Hi, I'd like us to do a low flat-pack TV cabinet for people who have just bought a big screen and don't want to see the boxes and cables that go with it. It should look like oak, with fluted fronts and no handles on show. Plan on 2,000 a year at about €350 in the shop, so it can't cost us more than €110 packed. I'll leave how and where it gets made to you.

It has to take a 65-inch television, which is about 1,450 mm wide, and look a bit wider than that. Stay within 1,800 wide, 450 deep with the doors shut and 500 high. Allow for 45 kg on top, and it mustn't tip if that weight lands on a corner before the cabinet is fixed to the wall. Inside we need shelves that carry 10 kg each and sag no more than 3 mm even after years. The biggest player we want to fit is 430 wide, 250 deep and 90 high. A mains plug of 40 x 40 mm has to reach every compartment, above and below the shelf. A vacuum head 100 mm high should go in underneath from the front.

Doors must open at least 90 degrees, and there should be 20 mm for the fingers before you pull. Children will hang on them. Once it's fixed to the wall, 25 kg on an open door, 100 mm in from its edge, mustn't bring the cabinet over or tear the door off. Two people should be able to lift it, so keep it under 50 kg. The buyer has a screwdriver and a hammer, plus a drill for the wall.

**Design reasoning**

**What the loads ask for**

Three cases size the cabinet. The first is 45 kg on top, either in the middle or on a corner. The second is 25 kg on an open door, which levers on the hinges and tips the whole cabinet forward. The third is 10 kg lying on a shelf for years, where creep matters more than strength.

I set the width at 1600 mm, 75 mm more than the television on each side. The height is 450: 120 of floor clearance, an 18 mm floor, 147 below the shelf, the 15 mm shelf, 132 above it and an 18 mm top. The long shelf in the middle is 22 mm thick and leaves 125 above it. Both spaces take the 90 mm player, even under the door latches, which hang 16 mm below the top.

**Where the television's weight goes**

One divider in the middle would leave two 773 mm spans. With 450 N at mid-span, an 18 mm top on simple supports then bends 8.7 mm (FL³/48EI, E = 2700 N/mm²). Two dividers at 340 mm from the middle give three compartments, and the widest span, 662 mm, bends 5.5 mm.

Legs at the four corners would leave the dividers standing on an unsupported floor. Instead a brace runs front to back under each divider. A fluted pillar closes it in front and a short leg behind, each 120 mm wide, so the brace cannot lean over.

That puts the outermost feet only 380 mm from the middle. A load on a front corner would then tip the empty cabinet at about 410 N × 360/420 = 350 N, which is less than 45 kg. So a wing runs outward from each brace to a foot 595 mm from the middle. The tipping line now passes 310 mm inside the corner, with the centre of mass about 375 mm behind the line when the doors are open: 410 × 375/310 = about 495 N.

**A wide door between two pillars**

The two side doors are 396 mm wide and overlay the end panels. The 555 mm centre door lies between the pillars, but the nearest divider face is 51 mm back from the pillar's edge, out of a hinge's reach. Moving the divider to the pillar's edge would take it off the brace and off the pillar's middle. I add a hinge panel flush with the right pillar's edge. It costs about 1.4 kg and some width, and the compartment is still 611 mm wide. With the door open, the hinges leave about 520 mm for the 430 mm player.

A child's 245 N acts 455 mm from this door's hinged edge, and the hinges are 160 mm apart, so each takes 245 × 455/160 = about 700 N. The plates on the hinge panel therefore get 6.3 mm euro screws; the side doors' plates have 3.5 mm screws. Spreading the hinges to the next flute valleys would put the upper plates over the cams.

**Opening without handles**

A finger groove would break the flutes, so each door has a magnetic push latch under the top. A press of 1.8 mm releases it and a 25 mm stroke pushes the door out. The press needs a 3.5 mm gap behind the shut door. The hinges are unsprung, because a closing spring would work against the latch.

**Flutes over hinge cups**

The flutes are V ridges 4.5 mm deep before their crests are eased, so an 18 mm door is 13.5 mm thick in the valleys. A hinge cup's 10 mm bore leaves 3.5 mm there; a 12 mm bore would leave 1.5. I put the cups under valleys on purpose, because their screws, 24 mm to either side, then land near ridges. With the cups under ridges, the screw holes would nearly break through.

**Fixing it to the wall**

With the centre door open and nothing on top, about 120 N at the door's edge tips a free-standing cabinet. For the 25 kg case, the straps must hold (245 N × 0.45 m − 410 N × 0.165 m)/0.39 m = about 110 N between them. Each is rated at 500 N.

A single 3 mm back would give the strap screws nothing to bite. So an 18 x 75 mm rail crosses the back at half height, and two thin sheets sit in grooves above and below it. Rail and sheets also stop the carcass from racking. Each strap hangs from the rail, and its wall screw is driven from inside through a 20 mm hole in the lower sheet.

**Boards and processes at 2,000 a year**

All boards are MDF. The flat ones come faced with oak-look paper, which the €110 decides over oak veneer. Using 25 mm board for the thick flat pieces would bring the cabinet to about 52 kg, so they are 18 mm, with 15 mm side shelves and a 22 mm long one.

The flat boards are routed and bored from sheet, then edge-bored in a jig where a joint needs it. That calls for blind holes that leave some board, and edge holes on the board's middle. The flutes cut through any facing, so doors and pillars are coated to match. Their flanks are flat, so each is faced in one pass with the board on a wedge, 16 passes a door. This needs no special cutter.

**Joints and bought parts**

Screws through the top would show, so cams and dowels hold it. The same 15 mm cam joins the rail's ends, the pillars and the base, 30 in all. Cheaper long screws do the work where nobody looks: ten up through the floor and six through the rail. Hinges, latches, cams, screws, dowels, shelf pins, glides and straps are all stock items.

**Order of assembly**

1. Join the rail to the ends, then screw it to the dividers and the hinge panel.
2. Slide in the lower back and screw on the floor from below.
3. Fit the braces with their wings, which cover some of those screws, then the rear legs.
4. Slide in the upper back and lock the top, with its latches, onto the uprights.
5. Push in the shelf pins and lower the shelves over them.
6. Fit the pillars, glides and straps.
7. Stand the cabinet in place and fix the straps to the plugged wall. Only then hang the doors, since a child on an open one can tip a loose cabinet.

**Check against the brief**

- **Size:** met. It is 1600 wide, 450 high and about 402 deep, strap eyes included, against 1800, 500 and 450.
- **Mass:** met. 0.054 m³ of board at 750 kg/m³ is 41 kg, or about 42 kg with fittings, against 50.
- **45 kg on top:** not yet shown for tipping. The worst corner takes about 495 N with the doors open, but before they are hung only about 354 × 415/310 = 475 N, and 45 kg is 441 N. So small a margin hangs on the board's density, so a sample has to be weighed and loaded; if it tips, the wings' feet must stand farther out. In the middle the top sees 450 × 611/4 over 20,400 mm³, or 3.4 N/mm², where MDF bears about 20. The strength of the overhanging corners is to be tested.
- **Shelves:** met. At 15 mm the long one would sag about 1.5 mm at once under 10 kg and its own weight, and years of full load can triple that to about 4.5 mm. An 18 mm shelf would stay near 2.7 mm with the load spread, but a 10 kg player in the middle adds about a fifth. The long shelf is therefore 22 mm thick, which costs about 1 kg: 4.5 × (15/22)³ × 13/12 = about 1.5 mm spread, since shelf and load then weigh 13 kg, not 12. With the player in the middle it is about 1.9 mm, within the 3 mm. The side shelves stay near 1.5 mm.
- **Player:** met in the centre compartment, where at least 520 x 300 x 109 mm is free for its 430 x 250 x 90.
- **Plug:** met for 40 x 40 mm, which is 57 across the corners. The back's holes are 72 mm across, and each shelf leaves a passage of 52 x 47 mm.
- **Vacuum head:** met in height, with 120 mm, but missed behind the wings: that strip can only be reached from the cabinet's end. Whoever set the brief has to say before release whether that will do, since the wings keep a loaded corner from tipping the cabinet.
- **Doors:** met for angle; the hinges stop at 100 degrees. The 20 mm for the fingers is met by the latch's full stroke. With the latches 50 mm from the free edges, it would move the door's edge about 28 mm, which leaves only about 14 mm in front of the pillar's ridges. They therefore sit 160 mm in on the centre door and 115 mm on the side doors: the edge moves at least 25 × 555/395 = 35 mm, and 35 + 3.5 − 18 leaves 20 mm. Over the door's upper free corner there is about 38 mm. Whether the latch's spring moves every door that far is to be tested.
- **Child on a door:** met for tipping once strapped. The hinges themselves and their screws' hold in MDF are to be tested.
- **Tools:** met. A screwdriver turns every screw and cam, a hammer seats dowels and glides, and only the wall needs the drill.
- **Cost:** not costed. Paper-faced board, plain screws out of sight, stock fittings and flat-flanked flutes serve it. Where it gets made is open too: quotes for boards, machining, fittings and packing must show before release whether it stays within €110.

design.py (build123d, millimetres) builds the pieces and their assembly, and ends with product, the parts list, where each made piece names the folder of its shop programs. Its other words: bodies: what moves as one, the first standing still; joins: how the copies of a body hold; joints: a tree, each at 0 in the pose drawn; stops: copies that meet at the end of a range; loops: pins that close a linkage; followers: pushed along until they touch; order: each copy with the way it comes from, and how far; show: about six seconds of the product at work; carries: the load of its use; yearly: how many are made in a year; spec: the ratings, loads, sizes and flows of such a product.

FILE: design.py
"""Flat-pack TV cabinet with three fluted push-to-open doors, two fluted pillars and three shelves."""
from math import acos, degrees
from typing import NamedTuple

from build123d import *

WIDTH, OVERALL_DEPTH, HEIGHT = 1600, 400, 450
BOARD = 18
BASE_H = 120  # floor to the underside of the carcass
GLIDE_D, GLIDE_H, GLIDE_HOLE, GLIDE_STEM, GLIDE_IN = 14, 2, 5, 10, 20  # knock-in glides keep the boards off the floor
PRESS_GAP = 3.5  # behind a shut door, as the push latch asks
DEPTH = OVERALL_DEPTH - BOARD - PRESS_GAP
INSIDE_W, INSIDE_H = WIDTH - 2 * BOARD, HEIGHT - BASE_H - 2 * BOARD
FLOOR_Z, TOP_Z, MID_Z = BASE_H + BOARD, HEIGHT - BOARD, (BASE_H + HEIGHT) / 2
END_X = (WIDTH - BOARD) / 2

PILLAR_X, PILLAR_W, PILLAR_RIDGES = 340, 120, 3  # a divider and a brace stand behind each pillar's middle
FLUTE_DEPTH, FLUTE_BLEND = 4.5, 9
HINGE_PANEL_X = PILLAR_X - (PILLAR_W - BOARD) / 2  # flush with the right pillar's edge, for the centre door
PILLAR_GLIDES = [(side * (PILLAR_W / 2 - GLIDE_IN), -BOARD / 2) for side in (-1, 1)]
UPRIGHT_XS = (-END_X, -PILLAR_X, HINGE_PANEL_X, PILLAR_X, END_X)
BAYS = LEFT_BAY, CENTRE_BAY, RIGHT_BAY = (-END_X, -PILLAR_X), (-PILLAR_X, HINGE_PANEL_X), (PILLAR_X, END_X)
BAY_X = (PILLAR_X + END_X) / 2

RAIL_H, BACK_T, CABLE_HOLE, CABLE_Z = 75, 3, 72, 377
GROOVE_W, GROOVE_DEPTH, BACK_PLAY = 3.5, 6, 0.8
RAIL_Y, BACK_Y = DEPTH - BOARD, DEPTH - BOARD / 2
GROOVE_END, RAIL_GROOVE_Z = INSIDE_W / 2 + GROOVE_DEPTH, RAIL_H / 2 - GROOVE_DEPTH
BACK_W = 2 * (GROOVE_END - BACK_PLAY)
BACK_H = (INSIDE_H - RAIL_H) / 2 + 2 * GROOVE_DEPTH - BACK_PLAY
LOWER_BACK_Z, UPPER_BACK_Z = FLOOR_Z - GROOVE_DEPTH, MID_Z + RAIL_GROOVE_Z

SHELF_T, LONG_SHELF_T, SHELF_Y, SHELF_D, SHELF_PLAY = 15, 22, 45, 300, 2  # a shelf's underside lies at half height
NOTCH_W, NOTCH_D, NOTCH_R = 50, 32, 10  # passes a mains plug, in the shelf's rear corner behind a pillar
PIN_D, PIN_HOLE_DEPTH, PIN_YS = 5, 9.5, (82, 290)  # shelf pins
POCKET_W, POCKET_L, POCKET_DEPTH = 9, 14, 5  # a shelf sits over its pins, so that it cannot slide off them
PIN_Z = POCKET_DEPTH - PIN_D / 2

WING_Y, WING_TIP, WING_TOE, WING_KNEE, WING_BLEND = 235, 700, 615, 90, 20
WING_ROOT = PILLAR_X + BOARD / 2

DOOR_GAP, REVEAL, DOOR_RIDGES = 2.5, 1.5, 8  # a shut door's gap to a pillar and to the carcass's outline
DOOR_H = HEIGHT - BASE_H - 2 * REVEAL
SIDE_DOOR_W = WIDTH / 2 - REVEAL - PILLAR_X - PILLAR_W / 2 - DOOR_GAP
CENTRE_DOOR_W = 2 * (PILLAR_X - DOOR_GAP) - PILLAR_W
LEFT_OPEN, RIGHT_OPEN, CENTRE_OPEN = 96.5, 97, 93

# 35 mm cup hinge, drawn shut: x runs from the door's hinged edge, y from its back face into the cabinet
HINGE_ZS, HINGE_OPEN = (-80, 80), 100
CUP_D, CUP_X, CUP_SCREW_X, CUP_SCREW_PITCH = 35, 21.5, 27.5, 48
CUP_BORE = 10  # a shallow cup, since it lies under a flute's valley
PLATE_SETBACK, PLATE_SCREW_PITCH, PLATE_L, HINGE_SHEET, ARM_W = 37, 32, 50, 2, 16  # plate holes of the 32 mm system
ARM_PINS, CUP_PINS = (Vector(30, 14), Vector(35, -7)), (Vector(9, 0), Vector(16, -5))  # inner, outer link
LINK_LENGTHS = [(cup - arm).length for arm, cup in zip(ARM_PINS, CUP_PINS)]
LINK_W, LINK_BOW, LINK_PIN, LINK_PLAY, NOSE_R = 13, 7.5, 1.6, 0.2, 1.8
ARM_TOP = ARM_PINS[1].X + NOSE_R

# Magnetic push latch, with the stroke, press and strike of the stock 66 mm unit
LATCH_IN = {SIDE_DOOR_W: 115, CENTRE_DOOR_W: 160}  # from a door's free edge, so that the stroke makes room for fingers
LATCH_D, LATCH_TRAVEL, LATCH_PRESS, PLUNGER_D = 16, 25, 1.8, 8.5
LATCH_W, LATCH_L, LATCH_FRONT, LATCH_SHOULDER = 46, 66, 2, 4  # its length and set-back
LATCH_SCREW_Y, LATCH_SCREW_PITCH, LATCH_SEAT, LATCH_SLOT = 24, 29, 2.5, (7, 4)  # the slots set the door's gap
SIDE_LATCH_X = PILLAR_X + PILLAR_W / 2 + DOOR_GAP + LATCH_IN[SIDE_DOOR_W]
LATCH_XS = (-SIDE_LATCH_X, SIDE_LATCH_X, LATCH_IN[CENTRE_DOOR_W] - CENTRE_DOOR_W / 2)
STRIKE_D, STRIKE_T = 15, 1
STRIKE_Z = (INSIDE_H - LATCH_D) / 2

# Knock-down fittings: 15 mm cam with 24 mm bolt, 8 x 30 dowel, screws (diameter, length)
CAM_D, CAM_BORE, CAM_SETBACK, CAM_TURN = 15, 13.5, 24, 85
BOLT_HOLE, BOLT_THREAD, BOLT_THREAD_L, BOLT_OUT = 5, 6.2, 11, 22.4
DOWEL_HOLE, DOWEL_L, FACE_DEPTH, EDGE_DEPTH = 8, 30, 12, 20
LONG_SCREW, LONG_CLEARANCE, LONG_PILOT, LONG_PILOT_DEPTH = (4, 50), 4.5, 2.8, 34
SHORT_SCREW, SHORT_PILOT, SHORT_PILOT_DEPTH = (3.5, 15), 2.5, 13.5
STRIKE_SCREW, STRIKE_PILOT, STRIKE_PILOT_DEPTH = (3, 12), 2, 11
LATCH_SCREW, LATCH_PILOT_DEPTH = (3.5, 16), 14.5
EURO_SCREW, EURO_HEAD = (6.3, 13), 8.3  # in the bolts' size of hole; the centre door levers hard on its plates

# Anti-tip straps, which hang from the back rail and are screwed to the wall as they hang
STRAP_W, STRAP_L, STRAP_T, STRAP_EYE, STRAP_X, STRAP_Z = 20, 130, 1.2, 2.5, 400, 15
STRAP_SCREW, STRAP_PILOT_DEPTH = (4, 16), 14.5
DRIVER_HOLE = 20  # in the lower back, in front of each strap's free eye, for the wall's screw and its driver

X, Y, Z = Vector(1, 0, 0), Vector(0, 1, 0), Vector(0, 0, 1)
FROM_FRONT = (Align.CENTER, Align.MIN, Align.MIN)
UPRIGHT = (Align.CENTER, Align.MIN, Align.CENTER)
ON_BASE = (Align.CENTER, Align.CENTER, Align.MIN)
HANDS = (-1, 1)  # left, right


class Seam(NamedTuple):
    """One board's edge on another's face: the way into the edge, and where the fittings lie along it."""
    into: Vector
    along: Vector
    cams: tuple = ()
    dowels: tuple = ()
    screws: tuple = ()

    def spots(self, kind, origin, cam_side=None):
        return [Location(Plane(Vector(origin) + self.along * at, cam_side or self.along, self.into)) for at in getattr(self, kind)]


# Drilling patterns
TOP_SEAM = Seam(-Z, Y, cams=(44, 316), dowels=(76, 284))
BOTTOM_SEAM = Seam(Z, Y, dowels=(44, 316), screws=(76, 284))
RAIL_END_SEAM = {hand: Seam(-hand * X, Z, cams=(0,), dowels=(-20, 20)) for hand in HANDS}
RAIL_SEAM = Seam(-Y, Z, screws=(-18, 18))
PILLAR_SEAM = Seam(Y, Z, cams=(-85, 85), dowels=(-53, 53))
BRACE_SEAM = Seam(-Z, Y, cams=(108, 268), dowels=(140, 204))
BRACE_FRONT_SEAM = Seam(Y, Z, cams=(60,), dowels=(28, 92))
BRACE_REAR_SEAM = BRACE_FRONT_SEAM._replace(into=-Y)
WING_ROOT_SEAM = {hand: BRACE_FRONT_SEAM._replace(into=hand * X) for hand in HANDS}
WING_SEAM = {hand: Seam(-Z, hand * X, cams=(80, 272), dowels=(112, 240)) for hand in HANDS}
SCREW_SEAT = Pos(0, 0, -BOARD) * Rot(180, 0, 0)
CAM_SEAT = Location(Plane((BOARD / 2, 0, CAM_SETBACK), x_dir=-Z, z_dir=X))


def drill(plane, points, d, depth):
    with Locations(plane), Locations(*points):
        Hole(d / 2, depth)


def drill_face(seam, origin):
    """Holes for bolts, dowels and screws in the face that a seam lies on."""
    for kind, d in (("cams", BOLT_HOLE), ("dowels", DOWEL_HOLE)):
        for spot in seam.spots(kind, origin):
            drill(spot, [(0, 0)], d, FACE_DEPTH)
    for spot in seam.spots("screws", origin):
        with Locations(spot * SCREW_SEAT):
            CounterSinkHole(LONG_CLEARANCE / 2, LONG_SCREW[0], BOARD, 90)


def drill_edge(seam, origin, cam_side=None):
    """Holes in a seam's edge, and the cam bores that meet them."""
    for kind, d, depth in (("cams", DOWEL_HOLE, CAM_SETBACK), ("dowels", DOWEL_HOLE, EDGE_DEPTH), ("screws", LONG_PILOT, LONG_PILOT_DEPTH)):
        for spot in seam.spots(kind, origin):
            drill(spot, [(0, 0)], d, depth)
    for spot in seam.spots("cams", origin, cam_side):
        drill(spot * CAM_SEAT, [(0, 0)], CAM_D, CAM_BORE)


def drill_glides(*points):
    drill(Plane.XY.offset(GLIDE_H), points, GLIDE_HOLE, FACE_DEPTH)


def pairs(x, pitch):
    """Screw places of both hinges: (across, up)."""
    return [(x, z + side * pitch / 2) for z in HINGE_ZS for side in (-1, 1)]


def fluted_section(width, ridges):
    """Flat back on y = 0, V ridges with eased crests toward -y."""
    zigzag = [(width * (k / ridges - 1) / 2, -BOARD if k % 2 else FLUTE_DEPTH - BOARD) for k in range(2 * ridges + 1)]
    with BuildSketch() as section:
        Polygon((width / 2, 0), (-width / 2, 0), *zigzag, align=None)
        fillet(section.vertices().group_by(Axis.Y)[0], FLUTE_BLEND)
    return section.sketch


def make_top():
    with BuildPart() as top:
        Box(WIDTH, DEPTH, BOARD, align=FROM_FRONT)
        with BuildSketch(), Locations((0, BACK_Y)):
            SlotCenterToCenter(2 * GROOVE_END, GROOVE_W)
        extrude(amount=GROOVE_DEPTH, mode=Mode.SUBTRACT)
        for x in UPRIGHT_XS:
            drill_face(TOP_SEAM, (x, 0, 0))
        latch_screws = [(x + side * LATCH_SCREW_PITCH / 2, LATCH_SCREW_Y) for x in LATCH_XS for side in (-1, 1)]
        drill(Plane.XY, latch_screws, SHORT_PILOT, LATCH_PILOT_DEPTH)
    return top.part


def make_bottom():
    with BuildPart() as bottom:
        Box(WIDTH, DEPTH, BOARD, align=FROM_FRONT)
        with BuildSketch(Plane.XY.offset(BOARD)), Locations((0, BACK_Y)):
            SlotCenterToCenter(2 * GROOVE_END, GROOVE_W)
        extrude(amount=-GROOVE_DEPTH, mode=Mode.SUBTRACT)
        for x in UPRIGHT_XS:
            drill_face(BOTTOM_SEAM, (x, 0, BOARD))
        for hand in HANDS:
            drill_face(BRACE_SEAM, (hand * PILLAR_X, 0, 0))
            drill_face(WING_SEAM[hand], (hand * WING_ROOT, WING_Y, 0))
    return bottom.part


def make_end(hand):
    inner = Plane.YZ.offset(-hand * BOARD / 2)
    with BuildPart() as end:
        Box(BOARD, DEPTH, INSIDE_H, align=UPRIGHT)
        with BuildSketch(inner):  # the grooves stop short of the rail's fittings
            for side in (-1, 1):
                SlotCenterPoint((BACK_Y, side * INSIDE_H / 2), (BACK_Y, side * RAIL_GROOVE_Z), GROOVE_W)
        extrude(amount=hand * GROOVE_DEPTH, mode=Mode.SUBTRACT)
        drill_edge(TOP_SEAM, (0, 0, INSIDE_H / 2), -hand * X)
        drill_edge(BOTTOM_SEAM, (0, 0, -INSIDE_H / 2))
        drill_face(RAIL_END_SEAM[hand], inner.origin + Y * BACK_Y)
        drill(inner, [(y, PIN_Z) for y in PIN_YS], PIN_D, PIN_HOLE_DEPTH)
        drill(inner, pairs(PLATE_SETBACK, PLATE_SCREW_PITCH), SHORT_PILOT, SHORT_PILOT_DEPTH)
    return end.part


def make_divider():
    with BuildPart() as divider:
        Box(BOARD, RAIL_Y, INSIDE_H, align=UPRIGHT)
        drill_edge(TOP_SEAM, (0, 0, INSIDE_H / 2), X)
        drill_edge(BOTTOM_SEAM, (0, 0, -INSIDE_H / 2))
        drill_edge(PILLAR_SEAM, (0, 0, 0), X)
        drill_edge(RAIL_SEAM, (0, RAIL_Y, 0))
        drill(Plane.YZ, [(y, PIN_Z) for y in PIN_YS], PIN_D, BOARD)
    return divider.part


def make_hinge_panel():  # carries the centre door and the long shelf
    inner = Plane.YZ.offset(-BOARD / 2)
    with BuildPart() as panel:
        Box(BOARD, RAIL_Y, INSIDE_H, align=UPRIGHT)
        drill_edge(TOP_SEAM, (0, 0, INSIDE_H / 2), -X)
        drill_edge(BOTTOM_SEAM, (0, 0, -INSIDE_H / 2))
        drill_edge(RAIL_SEAM, (0, RAIL_Y, 0))
        drill(inner, [(y, PIN_Z) for y in PIN_YS], PIN_D, PIN_HOLE_DEPTH)
        drill(inner, pairs(PLATE_SETBACK, PLATE_SCREW_PITCH), BOLT_HOLE, FACE_DEPTH)
    return panel.part


def make_back_rail():
    with BuildPart() as rail:
        Box(INSIDE_W, BOARD, RAIL_H)
        with Locations((0, 0, -RAIL_H / 2), (0, 0, RAIL_H / 2)):
            Box(INSIDE_W, GROOVE_W, 2 * GROOVE_DEPTH, mode=Mode.SUBTRACT)
        for hand in HANDS:
            drill_edge(RAIL_END_SEAM[hand], (hand * INSIDE_W / 2, 0, 0), Y)
        for x in UPRIGHT_XS[1:-1]:
            drill_face(RAIL_SEAM, (x, -BOARD / 2, 0))
        drill(Plane.XZ.offset(-BOARD / 2), [(hand * STRAP_X, STRAP_Z) for hand in HANDS], LONG_PILOT, STRAP_PILOT_DEPTH)
    return rail.part


def make_lower_back():  # its holes lie at half height, so that it fits either way up
    with BuildPart() as back:
        Box(BACK_W, BACK_T, BACK_H, align=ON_BASE)
        drill(Plane.XZ, [(hand * STRAP_X, BACK_H / 2) for hand in HANDS], DRIVER_HOLE, BACK_T)
    return back.part


def make_upper_back():
    with BuildPart() as back:
        Box(BACK_W, BACK_T, BACK_H, align=ON_BASE)
        drill(Plane.XZ, [(x, CABLE_Z - UPPER_BACK_Z) for x in (-BAY_X, 0, BAY_X)], CABLE_HOLE, BACK_T)
    return back.part


def shelf_end(bay):
    """From a shelf's middle to its end."""
    return (bay[1] - bay[0] - BOARD) / 2 - SHELF_PLAY


def pocket_lines(bay):
    """The middle line of each pin's pocket, from the shelf's end inward."""
    return [[(side * (shelf_end(bay) - inward), y - SHELF_Y) for inward in (0, POCKET_L - POCKET_W / 2)] for side in HANDS for y in PIN_YS]


def make_shelf(bay, notch_side, thickness=SHELF_T):
    end = shelf_end(bay)
    with BuildPart() as shelf:
        with BuildSketch():
            Rectangle(2 * end, SHELF_D, align=(Align.CENTER, Align.MIN))
            with Locations((notch_side * end, SHELF_D)):
                RectangleRounded(2 * NOTCH_W, 2 * NOTCH_D, NOTCH_R, mode=Mode.SUBTRACT)
        extrude(amount=thickness)
        with BuildSketch():
            for line in pocket_lines(bay):
                SlotCenterPoint(*line, POCKET_W)
        extrude(amount=POCKET_DEPTH, mode=Mode.SUBTRACT)
    return shelf.part


def make_pillar():
    with BuildPart() as pillar:
        with BuildSketch(Plane.XY.offset(GLIDE_H)):
            add(fluted_section(PILLAR_W, PILLAR_RIDGES))
        extrude(amount=HEIGHT - GLIDE_H)
        drill_face(PILLAR_SEAM, (0, 0, MID_Z))
        drill_face(BRACE_FRONT_SEAM, (0, 0, 0))
        drill_glides(*PILLAR_GLIDES)
    return pillar.part


def make_brace(hand):  # ties pillar, wing and rear leg together
    with BuildPart() as brace:
        with Locations((0, 0, GLIDE_H)):
            Box(BOARD, RAIL_Y, BASE_H - GLIDE_H, align=FROM_FRONT)
        drill_edge(BRACE_SEAM, (0, 0, BASE_H), -hand * X)
        drill_edge(BRACE_FRONT_SEAM, (0, 0, 0), -hand * X)
        drill_edge(BRACE_REAR_SEAM, (0, RAIL_Y, 0), -hand * X)
        drill_face(WING_ROOT_SEAM[hand], (hand * BOARD / 2, WING_Y, 0))
    return brace.part


def make_wing(hand):
    tip, toe = hand * (WING_TIP - WING_ROOT), hand * (WING_TOE - WING_ROOT)
    with BuildPart() as wing:
        with BuildSketch(Plane.XZ) as outline:
            Polygon((0, GLIDE_H), (toe, GLIDE_H), (tip, WING_KNEE), (tip, BASE_H), (0, BASE_H), align=None)
            fillet(outline.vertices().sort_by_distance((tip, WING_KNEE))[0], WING_BLEND)
        extrude(amount=BOARD / 2, both=True)
        drill_edge(WING_SEAM[hand], (0, 0, BASE_H), Y)
        drill_edge(WING_ROOT_SEAM[hand], (0, 0, 0), Y)
        drill_glides((toe - hand * GLIDE_IN, 0))
    return wing.part


def make_rear_leg():
    with BuildPart() as leg:
        with Locations((0, 0, GLIDE_H)):
            Box(PILLAR_W, BOARD, BASE_H - GLIDE_H, align=FROM_FRONT)  # as wide as a pillar
        drill_face(BRACE_REAR_SEAM, (0, 0, 0))
        drill_glides((0, BOARD / 2))
    return leg.part


def make_door(width, hand):
    """In the hinge's frame, which is turned over for a door that hangs on the right."""
    with BuildPart() as door:
        with BuildSketch(Plane.ZY):
            add(fluted_section(DOOR_H, DOOR_RIDGES))
        extrude(amount=-width)
        drill(Plane.XZ, [(CUP_X, z) for z in HINGE_ZS], CUP_D, CUP_BORE)
        drill(Plane.XZ, pairs(CUP_SCREW_X, CUP_SCREW_PITCH), SHORT_PILOT, SHORT_PILOT_DEPTH)
        with Locations(Pos(width - LATCH_IN[width], 0, -hand * STRIKE_Z) * DOOR_BACK):
            CounterSinkHole(STRIKE_PILOT / 2, STRIKE_SCREW[0] - STRIKE_T, STRIKE_PILOT_DEPTH, 90)
    return door.part


# Bought fittings. Each seat has z pointing out of the wood
DOOR_BACK = Location(Plane((0, 0, 0), x_dir=Z, z_dir=Y))
SIDE_PLATE = Location(Plane((BOARD - REVEAL, PRESS_GAP + PLATE_SETBACK, 0), x_dir=Z, z_dir=X))
INSET_PLATE = Location(Plane((-DOOR_GAP, PRESS_GAP + PLATE_SETBACK, 0), x_dir=Z, z_dir=X))
PLATE_SCREWS = [Pos(side * PLATE_SCREW_PITCH / 2, 0, HINGE_SHEET) for side in (-1, 1)]
CUP_SCREWS = [DOOR_BACK * Pos(side * CUP_SCREW_PITCH / 2, CUP_SCREW_X, HINGE_SHEET) for side in (-1, 1)]
LATCH_SCREWS = [Pos(side * LATCH_SCREW_PITCH / 2, LATCH_SCREW_Y, -LATCH_SEAT) * Rot(180, 0, 0) for side in (-1, 1)]
STRAP_SEATS = [Location(Plane((hand * STRAP_X, DEPTH, MID_Z + STRAP_Z), x_dir=-Z, z_dir=Y)) for hand in HANDS]


def screw_holes(seats, d, depth, sunk_head=None):
    with Locations(*seats):
        if sunk_head:
            CounterSinkHole(d / 2 + 0.2, sunk_head / 2, depth, 90)
        else:
            Hole(d / 2 + 0.2, depth)


def make_hinge_arm(plate, screw, sunk_head=None):
    """Mounting plate, arm, and the forked nose that holds the links. An inset hinge's arm is cranked."""
    seat = plate.position
    foot, top = seat.X + HINGE_SHEET, ARM_TOP + seat.X - SIDE_PLATE.position.X
    toe, heel = seat.Y - PLATE_L / 2, seat.Y + PLATE_L / 2
    neck = [(ARM_TOP, 21), (top, 24), (top, heel - 8), (top - 6, heel), (foot, heel), (foot, toe)]
    with BuildPart() as arm:
        with BuildSketch(Plane(plate)):
            SlotOverall(PLATE_SCREW_PITCH + 14, 14)
            Rectangle(ARM_W, PLATE_L)
        extrude(amount=HINGE_SHEET)
        screw_holes([plate * seat for seat in PLATE_SCREWS], screw[0], HINGE_SHEET, sunk_head)
        with BuildSketch():
            Polygon((26, 7), ARM_PINS[1] - X * NOSE_R, ARM_PINS[1] + X * NOSE_R, *neck, align=None)
            with Locations(ARM_PINS[1]):
                Circle(NOSE_R)
        extrude(amount=ARM_W / 2, both=True)
        with Locations(ARM_PINS[0]):  # rivet heads
            Cylinder(NOSE_R, ARM_W + 2)
        with Locations((ARM_PINS[0].X, 0)):  # fork
            Box(23, 33, LINK_W + LINK_PLAY, mode=Mode.SUBTRACT)
        with Locations(*ARM_PINS):
            Cylinder(LINK_PIN / 2, ARM_W)
        with Locations(plate), Locations((0, -12, 20), (0, 12, 20)):  # screws that set the door's gaps
            Cylinder(3.5, 4)
            with Locations((0, 0, 2)):
                Box(5, 1, 2, mode=Mode.SUBTRACT)
    return arm.part


def make_hinge_cup():
    with BuildPart() as cup:
        with BuildSketch(Plane(DOOR_BACK)):
            with Locations((0, CUP_X)):
                Circle(CUP_D / 2)
            with Locations((0, CUP_SCREW_X + 2)):
                RectangleRounded(62, 22, 8)
        extrude(amount=HINGE_SHEET)
        with Locations(DOOR_BACK * Pos(0, CUP_X, 0.5 - CUP_BORE)):
            Cylinder(CUP_D / 2 - 0.3, CUP_BORE, align=ON_BASE)
        with BuildSketch(Plane(DOOR_BACK).offset(HINGE_SHEET)), Locations((0, CUP_X)):  # pocket for nose and links
            Circle(CUP_D / 2 - 0.6)
            Rectangle(ARM_W + 0.6, CUP_D, mode=Mode.INTERSECT)
        extrude(amount=1 - CUP_BORE - HINGE_SHEET, mode=Mode.SUBTRACT)
        screw_holes(CUP_SCREWS, SHORT_SCREW[0], HINGE_SHEET)
        with Locations(*CUP_PINS):  # rivets, with a shoulder on each side of the link
            Cylinder(1.4, ARM_W + 1)
            Cylinder(1.5, LINK_W + LINK_PLAY, mode=Mode.SUBTRACT)
            Cylinder(LINK_PIN / 2, ARM_W)
    return cup.part

def make_link(length, bow=0):
    """A strip with an eye at each end; the inner one is bowed round the carcass edge."""
    with BuildPart() as link:
        with BuildSketch():
            with BuildLine(mode=Mode.PRIVATE):
                middle = SagittaArc((0, 0), (length, 0), bow) if bow else Line((0, 0), (length, 0))
            trace(middle, 1.2)
            with Locations((0, 0), (length, 0)):
                Circle(1.5)
                Circle(LINK_PIN / 2 + 0.03, mode=Mode.SUBTRACT)
        extrude(amount=LINK_W / 2, both=True)
    return link.part

def make_latch_housing():
    stroke, axis = LATCH_TRAVEL + LATCH_PRESS, [(0, -LATCH_D / 2)]
    with BuildPart() as housing:
        with BuildSketch(Plane.XZ.offset(-LATCH_SCREW_Y)):
            with BuildLine():
                wings = SagittaArc((-LATCH_W / 2, 0), (LATCH_W / 2, 0), -6)
                Line(wings @ 0, wings @ 1)
            make_face()
        extrude(amount=12, both=True)
        with BuildSketch(Plane.XZ.offset(-LATCH_FRONT)):
            with Locations(*axis):
                Circle(LATCH_D / 2)
            Rectangle(LATCH_D, LATCH_D / 2, align=(Align.CENTER, Align.MAX))
        extrude(amount=-LATCH_L)
        for grow, amount in ((0, -LATCH_SEAT), (3, LATCH_D)):  # slots, and room for the screws' heads
            with BuildSketch(*LATCH_SCREWS):
                SlotOverall(LATCH_SLOT[0] + grow, LATCH_SLOT[1] + grow, rotation=90)
            extrude(amount=amount, mode=Mode.SUBTRACT)
        drill(Plane.XZ.offset(-LATCH_SHOULDER - stroke), axis, PLUNGER_D + 2.2, stroke)
        drill(Plane.XZ, axis, PLUNGER_D + 0.2, LATCH_SHOULDER)
    return housing.part


def make_plunger():
    """Released, with its shoulder against the housing. The magnet in its tip holds a shut door by the strike disc."""
    tip = Plane.XZ.offset(PRESS_GAP - STRIKE_T + LATCH_TRAVEL)
    with BuildPart() as plunger:
        with BuildSketch(Plane.XZ.offset(-LATCH_SHOULDER)):
            Circle(PLUNGER_D / 2 + 1)
        extrude(amount=-LATCH_TRAVEL - LATCH_PRESS)
        with BuildSketch(tip):
            Circle(PLUNGER_D / 2)
        extrude(amount=tip.origin.Y - LATCH_SHOULDER)
        chamfer(plunger.edges().sort_by(Axis.Y)[0], 0.4)
        with BuildSketch(tip):  # seam round the magnet
            Circle(2.3)
            Circle(2, mode=Mode.SUBTRACT)
        extrude(amount=-0.5, mode=Mode.SUBTRACT)
    return plunger.part


def make_strike():
    with BuildPart() as strike:
        Cylinder(STRIKE_D / 2, STRIKE_T, align=ON_BASE)
        screw_holes([Pos(0, 0, STRIKE_T)], STRIKE_SCREW[0], STRIKE_T, 2 * STRIKE_SCREW[0])
    return strike.part


def cross_recess(z, width, depth):
    with Locations((0, 0, z)):
        Box(width, width / 5, 2 * depth, mode=Mode.SUBTRACT)
        Box(width / 5, width, 2 * depth, mode=Mode.SUBTRACT)


def headed(outline, recess):
    """A screw or bolt from its half outline, tip first."""
    with BuildPart() as screw:
        with BuildSketch(Plane.XZ):
            Polygon((0, outline[0][1]), *outline, (0, outline[-1][1]), align=None)
        revolve(axis=Axis.Z)
        cross_recess(outline[-1][1], recess, recess / 3)
    return screw.part


def make_screw(d, length):
    return headed([(0.15, -length), (d / 2, 1.2 * d - length), (d / 2, -d / 2), (d, 0)], d)


def make_pan_screw(d, length):
    return headed([(0.1 * d, -length), (d / 2, 0.8 * d - length), (d / 2, 0), (3.3, 0), (3.3, 1.7), (2.25, 2.9)], d)


def make_euro_screw(d, length):
    return headed([(d / 2, -length), (d / 2, (d - EURO_HEAD) / 2), (EURO_HEAD / 2, 0)], 4)


def make_cam_bolt():
    head = BOLT_OUT - 2.5  # the face that the cam pulls on
    return headed([(BOLT_THREAD / 2, -BOLT_THREAD_L), (BOLT_THREAD / 2, 0), (3.75, 0), (3.75, 1.5), (3, 1.5), (3, head - 5), (2, head - 4),
                   (2, head), (3.4, head + 0.5), (3.4, BOLT_OUT - 0.8), (2.6, BOLT_OUT)], 4)


def make_cam():
    """Driver face on z = 0, mouth toward +x. Its wall meets the bolt's head at CAM_TURN; turned further, it draws the seam tight."""
    with BuildPart() as cam:
        with BuildSketch():
            Circle(CAM_D / 2 - 0.05)
        extrude(amount=0.5 - CAM_BORE)
        with BuildSketch(Plane.XY.offset(-3)):  # off-centre track and mouth
            with Locations((1.1, 0)):
                Circle(5)
            Rectangle(CAM_D, 7.4, align=(Align.MIN, Align.CENTER))
        extrude(amount=-CAM_BORE, mode=Mode.SUBTRACT)
        with BuildSketch(Plane.XZ), Locations((2, -BOARD / 2)):  # slot for the bolt's neck
            Rectangle(CAM_D / 2, 4.6, align=(Align.MIN, Align.CENTER))
        revolve(axis=Axis.Z, revolution_arc=200, mode=Mode.SUBTRACT)
        cross_recess(0, 7.5, 2.2)
    return cam.part


def make_cam_cover():
    with BuildPart() as cover:
        Cylinder(10, 0.3, align=ON_BASE)
    return cover.part


def make_dowel():
    with BuildPart() as dowel:  # without its glue flutes
        with Locations((0, 0, 1 - FACE_DEPTH)):
            Cylinder(DOWEL_HOLE / 2 - 0.025, DOWEL_L, align=ON_BASE)
        chamfer(dowel.edges().filter_by(GeomType.CIRCLE), 1)
    return dowel.part


def make_shelf_pin():
    """Pin, collar, and the flat spoon that the shelf lies on."""
    with BuildPart() as pin:
        Cylinder(PIN_D / 2, 8, align=(Align.CENTER, Align.CENTER, Align.MAX))
        chamfer(pin.edges().sort_by(Axis.Z)[0], 0.5)
        Cylinder(3.5, 1.5, align=ON_BASE)
        with BuildSketch(Plane.YZ.offset(PIN_D / 2)), Locations((0, 7.5)):
            SlotOverall(14, 8, rotation=90)
        extrude(amount=-2.5)
    return pin.part


def make_glide():
    with BuildPart() as glide:
        Cylinder(GLIDE_D / 2, GLIDE_H, align=ON_BASE)
        fillet(glide.edges().sort_by(Axis.Z)[0], 1)
        Cylinder(GLIDE_HOLE / 2 + 0.04, GLIDE_H + GLIDE_STEM, align=ON_BASE)  # the stem without its barbed ribs
        chamfer(glide.edges().sort_by(Axis.Z)[-1], 0.5)
    return glide.part


def make_strap():
    """A band with a countersunk eye at each end; the free one takes the wall's screw from the cabinet's side."""
    eyes = (0, STRAP_L - STRAP_W)
    with BuildPart() as strap:
        with BuildSketch(), Locations((eyes[1] / 2, 0)):
            SlotOverall(STRAP_L, STRAP_W)
        extrude(amount=STRAP_T)
        with Locations(*[(x, 0) for x in eyes]):
            Cylinder(STRAP_W / 2 - 2, STRAP_EYE, align=ON_BASE)
        screw_holes([Pos(0, 0, STRAP_EYE), Pos(eyes[1], 0) * Rot(180, 0, 0)], STRAP_SCREW[0], STRAP_EYE, 2 * STRAP_SCREW[0])
    return strap.part


def linkage(angle):
    """Places of door, inner link and outer link in the hinge's frame, with the door open by angle."""
    a, b = (arm - cup.rotate(Axis.Z, -angle) for arm, cup in zip(ARM_PINS, CUP_PINS))
    inner, outer, apart = *LINK_LENGTHS, (b - a).length
    lean = degrees(acos((inner**2 + apart**2 - outer**2) / (2 * inner * apart)))
    door = Pos(a + (b - a).rotate(Axis.Z, -lean) * inner / apart) * Rot(0, 0, -angle)
    return door, *(Location(Plane(arm, (door * Pos(cup)).position - arm, Z)) for arm, cup in zip(ARM_PINS, CUP_PINS))


class Door(NamedTuple):
    name: str
    edge_x: float
    hand: int
    width: float
    angle: float
    plate: Location

    def frame(self, z=0):
        return Pos(self.edge_x, -PRESS_GAP, MID_Z + z) * Rot(0, 90 + 90 * self.hand, 0)

    def places(self, member):
        """Of the lower and the upper hinge: 0 cup, 1 inner link, 2 outer link."""
        return [self.frame(z) * linkage(self.angle)[member] for z in HINGE_ZS]

    def leaf(self):
        return self.frame() * linkage(self.angle)[0]

    def pressed(self):
        """The angle at which the door has pushed its latch right in."""
        return -degrees(LATCH_PRESS / (self.width - LATCH_IN[self.width]))

    def strike(self):
        return self.leaf() * Pos(self.width - LATCH_IN[self.width], 0, -self.hand * STRIKE_Z) * DOOR_BACK


DOORS = LEFT, RIGHT, CENTRE = (
    Door("Left door", REVEAL - WIDTH / 2, -1, SIDE_DOOR_W, LEFT_OPEN, SIDE_PLATE),
    Door("Right door", WIDTH / 2 - REVEAL, 1, SIDE_DOOR_W, RIGHT_OPEN, SIDE_PLATE),
    Door("Centre door", CENTRE_DOOR_W / 2, 1, CENTRE_DOOR_W, CENTRE_OPEN, INSET_PLATE))

SIDES = ((-1, "Left", 1), (1, "Right", 2))
SEAMS = []  # pattern, origin, side of the cams, board with the drilled face, board with the drilled edge
for hand, side, n in SIDES:
    end, divider, pillar, brace, wing = f"{side} end-1", f"Divider-{n}", f"Pillar-{n}", f"{side} brace-1", f"{side} wing-1"
    x, inward = hand * PILLAR_X, -hand * X
    SEAMS += [
        (TOP_SEAM, (hand * END_X, 0, TOP_Z), inward, "Top-1", end),
        (TOP_SEAM, (x, 0, TOP_Z), X, "Top-1", divider),
        (BOTTOM_SEAM, (hand * END_X, 0, FLOOR_Z), None, "Bottom-1", end),
        (BOTTOM_SEAM, (x, 0, FLOOR_Z), None, "Bottom-1", divider),
        (RAIL_END_SEAM[hand], (hand * INSIDE_W / 2, BACK_Y, MID_Z), Y, end, "Back rail-1"),
        (RAIL_SEAM, (x, RAIL_Y, MID_Z), None, "Back rail-1", divider),
        (PILLAR_SEAM, (x, 0, MID_Z), X, pillar, divider),
        (BRACE_SEAM, (x, 0, BASE_H), inward, "Bottom-1", brace),
        (BRACE_FRONT_SEAM, (x, 0, 0), inward, pillar, brace),
        (BRACE_REAR_SEAM, (x, RAIL_Y, 0), inward, f"Rear leg-{n}", brace),
        (WING_ROOT_SEAM[hand], (hand * WING_ROOT, WING_Y, 0), Y, brace, wing),
        (WING_SEAM[hand], (hand * WING_ROOT, WING_Y, BASE_H), Y, "Bottom-1", wing)]
SEAMS += [
    (TOP_SEAM, (HINGE_PANEL_X, 0, TOP_Z), -X, "Top-1", "Hinge panel-1"),
    (BOTTOM_SEAM, (HINGE_PANEL_X, 0, FLOOR_Z), None, "Bottom-1", "Hinge panel-1"),
    (RAIL_SEAM, (HINGE_PANEL_X, RAIL_Y, MID_Z), None, "Back rail-1", "Hinge panel-1")]
CAMS, DOWELS, SCREWS = ([(spot, face, edge) for seam, origin, side, face, edge in SEAMS for spot in seam.spots(kind, origin, side)]
                        for kind in ("cams", "dowels", "screws"))

SHELVES = ("Left shelf-1", "Long shelf-1", "Right shelf-1")
COVERS = [(spot * CAM_SEAT, edge) for spot, _, edge in CAMS if edge in ("Left end-1", "Right end-1", "Hinge panel-1")]
PINS = [(Location(Plane((x + way * BOARD / 2, y, MID_Z + PIN_Z), Z, way * X)), shelf)
        for bay, shelf in zip(BAYS, SHELVES) for x, way in zip(bay, (1, -1)) for y in PIN_YS]
GLIDES = [(Pos(hand * x, y), board) for hand, side, n in SIDES for x, y, board in (
    *[(PILLAR_X + x, y, f"Pillar-{n}") for x, y in PILLAR_GLIDES],
    (WING_TOE - GLIDE_IN, WING_Y, f"{side} wing-1"), (PILLAR_X, BACK_Y, f"Rear leg-{n}"))]

if __name__ == "__main__":
    divider, pillar, rear_leg, glide, strap = make_divider(), make_pillar(), make_rear_leg(), make_glide(), make_strap()
    side_arm, inset_arm = make_hinge_arm(SIDE_PLATE, SHORT_SCREW), make_hinge_arm(INSET_PLATE, EURO_SCREW, EURO_HEAD)
    cup, inner_link, outer_link = make_hinge_cup(), make_link(LINK_LENGTHS[0], LINK_BOW), make_link(LINK_LENGTHS[1])
    housing, plunger, strike = make_latch_housing(), make_plunger(), make_strike()
    bolt, cam, cover, dowel, shelf_pin = make_cam_bolt(), make_cam(), make_cam_cover(), make_dowel(), make_shelf_pin()
    long_screw, strike_screw, strap_screw = (make_screw(*size) for size in (LONG_SCREW, STRIKE_SCREW, STRAP_SCREW))
    short_screw, latch_screw, euro_screw = make_pan_screw(*SHORT_SCREW), make_pan_screw(*LATCH_SCREW), make_euro_screw(*EURO_SCREW)
    assembly = Compound(children=[
        Pos(0, 0, BASE_H) * make_bottom(),  # Bottom-1
        Pos(0, 0, TOP_Z) * make_top(),  # Top-1
        Pos(-END_X, 0, MID_Z) * make_end(-1),  # Left end-1
        Pos(END_X, 0, MID_Z) * make_end(1),  # Right end-1
        *[Pos(hand * PILLAR_X, 0, MID_Z) * divider for hand in HANDS],  # Divider
        Pos(HINGE_PANEL_X, 0, MID_Z) * make_hinge_panel(),  # Hinge panel-1
        Pos(0, BACK_Y, MID_Z) * make_back_rail(),  # Back rail-1
        Pos(0, BACK_Y, LOWER_BACK_Z) * make_lower_back(),  # Lower back-1
        Pos(0, BACK_Y, UPPER_BACK_Z) * make_upper_back(),  # Upper back-1
        Pos(-BAY_X, SHELF_Y, MID_Z) * make_shelf(LEFT_BAY, 1),  # Left shelf-1
        Pos(BAY_X, SHELF_Y, MID_Z) * make_shelf(RIGHT_BAY, -1),  # Right shelf-1
        Pos(sum(CENTRE_BAY) / 2, SHELF_Y, MID_Z) * make_shelf(CENTRE_BAY, -1, LONG_SHELF_T),  # Long shelf-1
        *[Pos(hand * PILLAR_X, 0, 0) * pillar for hand in HANDS],  # Pillar
        Pos(-PILLAR_X, 0, 0) * make_brace(-1),  # Left brace-1
        Pos(PILLAR_X, 0, 0) * make_brace(1),  # Right brace-1
        Pos(-WING_ROOT, WING_Y, 0) * make_wing(-1),  # Left wing-1
        Pos(WING_ROOT, WING_Y, 0) * make_wing(1),  # Right wing-1
        *[Pos(hand * PILLAR_X, RAIL_Y, 0) * rear_leg for hand in HANDS],  # Rear leg
        LEFT.leaf() * make_door(LEFT.width, LEFT.hand),  # Left door-1
        RIGHT.leaf() * make_door(RIGHT.width, RIGHT.hand),  # Right door-1
        CENTRE.leaf() * make_door(CENTRE.width, CENTRE.hand),  # Centre door-1
        *[door.frame(z) * side_arm for door in (LEFT, RIGHT) for z in HINGE_ZS],  # Hinge arm
        *[place * cup for place in LEFT.places(0) + RIGHT.places(0)],  # Hinge cup
        *[place * inner_link for place in LEFT.places(1) + RIGHT.places(1)],  # Hinge inner link
        *[place * outer_link for place in LEFT.places(2) + RIGHT.places(2)],  # Hinge outer link
        *[CENTRE.frame(z) * inset_arm for z in HINGE_ZS],  # Inset hinge arm
        *[place * cup for place in CENTRE.places(0)],  # Inset hinge cup
        *[place * inner_link for place in CENTRE.places(1)],  # Inset hinge inner link
        *[place * outer_link for place in CENTRE.places(2)],  # Inset hinge outer link
        *[place * seat * short_screw for door in DOORS for place in door.places(0) for seat in CUP_SCREWS],  # Cup screw
        *[door.frame(z) * door.plate * seat * short_screw for door in (LEFT, RIGHT) for z in HINGE_ZS for seat in PLATE_SCREWS],  # Plate screw
        *[CENTRE.frame(z) * CENTRE.plate * seat * euro_screw for z in HINGE_ZS for seat in PLATE_SCREWS],  # Euro screw
        *[Pos(x, 0, TOP_Z) * housing for x in LATCH_XS],  # Latch housing
        *[Pos(x, 0, TOP_Z - LATCH_D / 2) * plunger for x in LATCH_XS],  # Latch plunger
        *[Pos(x, 0, TOP_Z) * seat * latch_screw for x in LATCH_XS for seat in LATCH_SCREWS],  # Latch screw
        *[door.strike() * strike for door in DOORS],  # Strike disc
        *[door.strike() * Pos(0, 0, STRIKE_T) * strike_screw for door in DOORS],  # Strike screw
        *[spot * bolt for spot, *_ in CAMS],  # Cam bolt
        *[spot * CAM_SEAT * Rot(0, 0, -CAM_TURN) * cam for spot, *_ in CAMS],  # Cam
        *[spot * cover for spot, _ in COVERS],  # Cam cover
        *[spot * dowel for spot, *_ in DOWELS],  # Dowel
        *[spot * SCREW_SEAT * long_screw for spot, *_ in SCREWS],  # Long screw
        *[spot * shelf_pin for spot, _ in PINS],  # Shelf pin
        *[spot * glide for spot, _ in GLIDES],  # Glide
        *[seat * strap for seat in STRAP_SEATS],  # Wall strap
        *[seat * Pos(0, 0, STRAP_EYE) * strap_screw for seat in STRAP_SEATS],  # Strap screw
    ])


def copies(name, door, count):
    """The copies of a fitting that belong to the door with this index."""
    return [f"{name}-{door * count + k}" for k in range(1, count + 1)]


def hinge_parts(door, part):
    return copies(f"Inset hinge {part}", 0, 2) if DOORS[door] is CENTRE else copies(f"Hinge {part}", door, 2)


def hinge_turn(door, angle):
    """How far a door turns on its inner links, from where it is drawn to where it stands open by angle."""
    swing = linkage(angle)[1].x_axis.direction.get_signed_angle(linkage(door.angle)[1].x_axis.direction)
    return round(angle - door.angle + swing, 2)


def put(names, way, travel=60):
    return {"put": names, "from": way, "travel": travel}


def fitted(board, way, *more):
    """A board gets its bolts and dowels, and then goes on."""
    fittings = [put([f"{name}-{n}"], spot.z_axis.direction, 20) for name, spots in (("Cam bolt", CAMS), ("Dowel", DOWELS))
                for n, (spot, face, _) in enumerate(spots, 1) if face == board]
    return [{"group": f"{board} with fittings", "steps": [{"put": [board]}, *fittings, *more]}, put([f"@{board} with fittings"], way)]


def locked(board, *onward):
    """The cams that catch this board's bolts go in and are turned until they bite."""
    return [{"put": [f"Cam-{n}"], "path": [spot.x_axis.direction * 80, *onward],
             "turn": {"at": (spot * CAM_SEAT).position, "axis": spot.x_axis.direction, "angle": CAM_TURN}}
            for n, (spot, face, _) in enumerate(CAMS, 1) if face == board]


def screwed(board, way):
    return put([f"Long screw-{n}" for n, (_, face, _) in enumerate(SCREWS, 1) if face == board], way)


# Each hinge is a four-bar linkage: a door's own joint lies on its lower inner link, and its other three rivets close loops.
# That joint's range is the door's swing and the link's together.
bodies, joints, loops, stops, hanging = {"carcass": ["Bottom-1"]}, [], [], [], []
for d, door in enumerate(DOORS):
    name, opens, back = door.name.lower(), door.hand * Z, door.leaf().y_axis.direction
    arms, cups, inners, outers = (hinge_parts(d, part) for part in ("arm", "cup", "inner link", "outer link"))
    leaf, disc, disc_screw, rod = f"{door.name}-1", f"Strike disc-{d + 1}", f"Strike screw-{d + 1}", f"Latch plunger-{d + 1}"
    plate_screws = copies("Euro screw", 0, 4) if door is CENTRE else copies("Plate screw", d, 4)
    bodies[name], bodies[f"{name} plunger"] = [leaf, *cups, *copies("Cup screw", d, 4), disc, disc_screw], [rod]
    pressed, wide = hinge_turn(door, door.pressed()), hinge_turn(door, HINGE_OPEN)
    for member, links in enumerate((inners, outers)):
        for link, place, cup_place in zip(links, door.places(member + 1), door.places(0)):
            bodies[link] = [link]
            joints.append({"name": link.lower(), "type": "hinge", "on": "carcass", "moves": link, "at": place.position, "axis": opens})
            pin = {"at": (cup_place * Pos(CUP_PINS[member])).position, "axis": opens}
            if link == inners[0]:  # an open door swings freely by hand; a shut one is held by the latch's magnet
                joints.append({"name": name, "type": "hinge", "on": link, "moves": name, "range": [pressed, wide], "holds_by": "hand"} | pin)
            else:
                loops.append({"between": [link, name]} | pin)
    joints.append({"name": f"{name} latch", "type": "slide", "on": "carcass", "moves": f"{name} plunger",
                   "at": (LATCH_XS[d], 0, TOP_Z - LATCH_D / 2), "axis": -Y, "range": [-LATCH_TRAVEL - LATCH_PRESS, 0]})
    stops += [{"joint": name, "at": pressed, "between": [disc, rod]}, {"joint": name, "at": wide, "between": [inners[0], outers[0]]}]
    hanging += [
        {"group": name, "steps": [{"put": [leaf]}, *[put(list(hinge), back) for hinge in zip(arms, cups, inners, outers)],
                                  put(copies("Cup screw", d, 4), back), put([disc], back), put([disc_screw], back)]},
        {"put": ["@" + name], "path": [-door.hand * X * 90, -Y * 100]},
        {"put": plate_screws, "path": [(door.frame() * door.plate).z_axis.direction * 30, -door.hand * X * 150, -Y * 200]}]

BOARDS = ("Bottom", "Top", "Left end", "Right end", "Divider", "Hinge panel", "Back rail", "Lower back", "Upper back",
          "Left shelf", "Right shelf", "Long shelf", "Pillar", "Left brace", "Right brace", "Left wing", "Right wing", "Rear leg",
          "Left door", "Right door", "Centre door")
HINGES = {"Hinge": "concealed hinge, shallow cup 35 x 9.5, full overlay, unsprung, 100 deg",
          "Inset hinge": "concealed hinge, shallow cup 35 x 9.5, inset, unsprung, 100 deg"}
# The sheet comes faced with oak-look paper; doors and pillars are coated to match after fluting.
FOIL = "#e8c696 oak"  # the flat panels' sizes include their edge band, whose thickness the bander mills off first
LATCH = f"screw-on magnetic push latch {LATCH_L} x {LATCH_W}, {LATCH_TRAVEL} mm travel, {LATCH_PRESS} mm press, 20 N magnet"

product = {
    "name": "Three-door fluted TV cabinet",
    "yearly": 2000,

    "pieces": {
        **{name: {"folder": name.lower().replace(" ", "_"), "material": "MDF", "finish": FOIL}
           for name in BOARDS},
        **{f"{name} {part}": {"bought": unit, "material": "mild steel", "finish": "nickel-plated steel", "grams": grams}
           for name, unit in HINGES.items() for part, grams in (("arm", 42), ("cup", 19), ("inner link", 3), ("outer link", 3))},
        "Latch housing": {"bought": LATCH, "material": "ABS", "finish": "grey plastic", "grams": 13},
        "Latch plunger": {"bought": LATCH, "material": "acetal (POM)", "finish": "white plastic", "grams": 4},
        "Strike disc": {"bought": LATCH, "material": "mild steel", "finish": "zinc steel", "grams": 1.3},
        "Cam bolt": {"bought": "cam connector bolt 24, wood thread, 5 mm hole, for 15 mm cam", "material": "mild steel", "finish": "zinc steel", "grams": 6,
                     "threads": [{"male": True, "d": BOLT_THREAD, "pitch": -2.2, "from": [0, 0, 0], "to": [0, 0, -BOLT_THREAD_L]}]},
        "Cam": {"bought": "cabinet cam fitting 15 x 13, board 18, for bolt 24 or 34, zinc", "material": "zinc", "finish": "zinc", "grams": 8},
        "Cam cover": {"bought": "self-adhesive cover cap 20 x 0.3, oak look", "material": "PVC", "finish": FOIL, "grams": 0.1},
        "Dowel": {"bought": "grooved beech dowel 8 x 30", "material": "beech", "finish": "beech", "grams": 1},
        "Shelf pin": {"bought": "spoon shelf support, 5 mm pin, steel, 15 kg", "material": "mild steel", "finish": "nickel", "grams": 3.5},
        "Glide": {"bought": f"knock-in furniture glide {GLIDE_D} x {GLIDE_H}, ribbed stem for a {GLIDE_HOLE} mm hole",
                  "material": "PA6", "finish": "white plastic", "grams": 0.5},
        "Wall strap": {"bought": f"anti-tip furniture strap {STRAP_W} x {STRAP_L}, nylon, 500 N, with wall screw and plug",
                       "material": "PA6", "finish": "white plastic", "grams": 5},
        "Strap screw": {"bought": "WOOD {}x{}".format(*STRAP_SCREW)},
        "Long screw": {"bought": "WOOD {}x{}".format(*LONG_SCREW)},
        "Strike screw": {"bought": "WOOD {}x{}".format(*STRIKE_SCREW)},
        **{name: {"bought": "TAPPING {}x{}".format(*size)}
           for name, size in (("Cup screw", SHORT_SCREW), ("Plate screw", SHORT_SCREW), ("Latch screw", LATCH_SCREW))},
        "Euro screw": {"bought": "countersunk euro screw {} x {}, for a 5 mm hole".format(*EURO_SCREW), "material": "mild steel", "finish": "nickel", "grams": 3,
                       "threads": [{"male": True, "d": EURO_SCREW[0], "pitch": -2.2, "from": [0, 0, -1], "to": [0, 0, -EURO_SCREW[1]]}]},
    },
    "bodies": bodies,
    "joins": [*[[f"Dowel-{n}", board, "glue"] for n, (_, *boards) in enumerate(DOWELS, 1) for board in boards],
              *[[f"Cam cover-{n}", end, "glue"] for n, (_, end) in enumerate(COVERS, 1)],
              *[[f"Glide-{n}", board, "press"] for n, (_, board) in enumerate(GLIDES, 1)],
              # a shelf pin slips into its hole, and the end of the shelf that lies on it traps its collar
              *[[shelf, f"Shelf pin-{n}", "rests"] for n, (_, shelf) in enumerate(PINS, 1)]],
    "joints": joints,
    "loops": loops,
    "stops": stops,
    "followers": [{"joint": f"{door.name.lower()} latch", "between": [f"Latch plunger-{n}", f"Strike disc-{n}"], "toward": 1} for n, door in enumerate(DOORS, 1)],
    "order": [
        {"put": ["Back rail-1"]},
        *fitted("Left end-1", -X), *locked("Left end-1"), *fitted("Right end-1", X), *locked("Right end-1"),
        put(["Divider-1", "Hinge panel-1", "Divider-2"], -Y), screwed("Back rail-1", Y),
        put(["Lower back-1"], -Z, 130), *fitted("Bottom-1", -Z), screwed("Bottom-1", -Z),
        *fitted("Left brace-1", -Z, put(["Left wing-1"], -X), *locked("Left brace-1")),
        *fitted("Right brace-1", -Z, put(["Right wing-1"], X), *locked("Right brace-1")), *locked("Bottom-1"),
        *fitted("Rear leg-1", Y), *locked("Rear leg-1"), *fitted("Rear leg-2", Y), *locked("Rear leg-2"),
        put(["Upper back-1"], Z, 130),
        *fitted("Top-1", Z, *[put([f"Latch housing-{n}", f"Latch plunger-{n}"], -Z) for n in (1, 2, 3)], put(copies("Latch screw", 0, 6), -Z)),
        *locked("Top-1"),
        *[{"put": [f"{name}-{n}"], "path": [spot.z_axis.direction * 30, -Y * DEPTH]} for name, spots in (("Cam cover", COVERS), ("Shelf pin", PINS))
          for n, (spot, *_) in enumerate(spots, 1)],
        {"put": list(SHELVES), "path": [Z * 2 * POCKET_DEPTH, -Y * DEPTH]},
        *fitted("Pillar-1", -Y), *locked("Pillar-1", -Y * 100), *fitted("Pillar-2", -Y), *locked("Pillar-2", -Y * 100),
        put(copies("Glide", 0, len(GLIDES)), -Z), put(copies("Wall strap", 0, 2), Y), put(copies("Strap screw", 0, 2), Y),
        *hanging],
    "show": [{"move": {door.name.lower(): hinge_turn(door, angle + press * door.pressed()) for door in DOORS}, "seconds": seconds}
             for angle, press, seconds in ((0, 1, 2), (0, 0, 0.6), (0, 1, 0.4), (3, 0, 0.5), (95, 0, 2.2))],
    "carries": [{"on": ["Top-1"], "newtons": 450}, *[{"on": [shelf], "newtons": 100} for shelf in SHELVES]],
    "spec": {"size": [None, None, HEIGHT]},
}
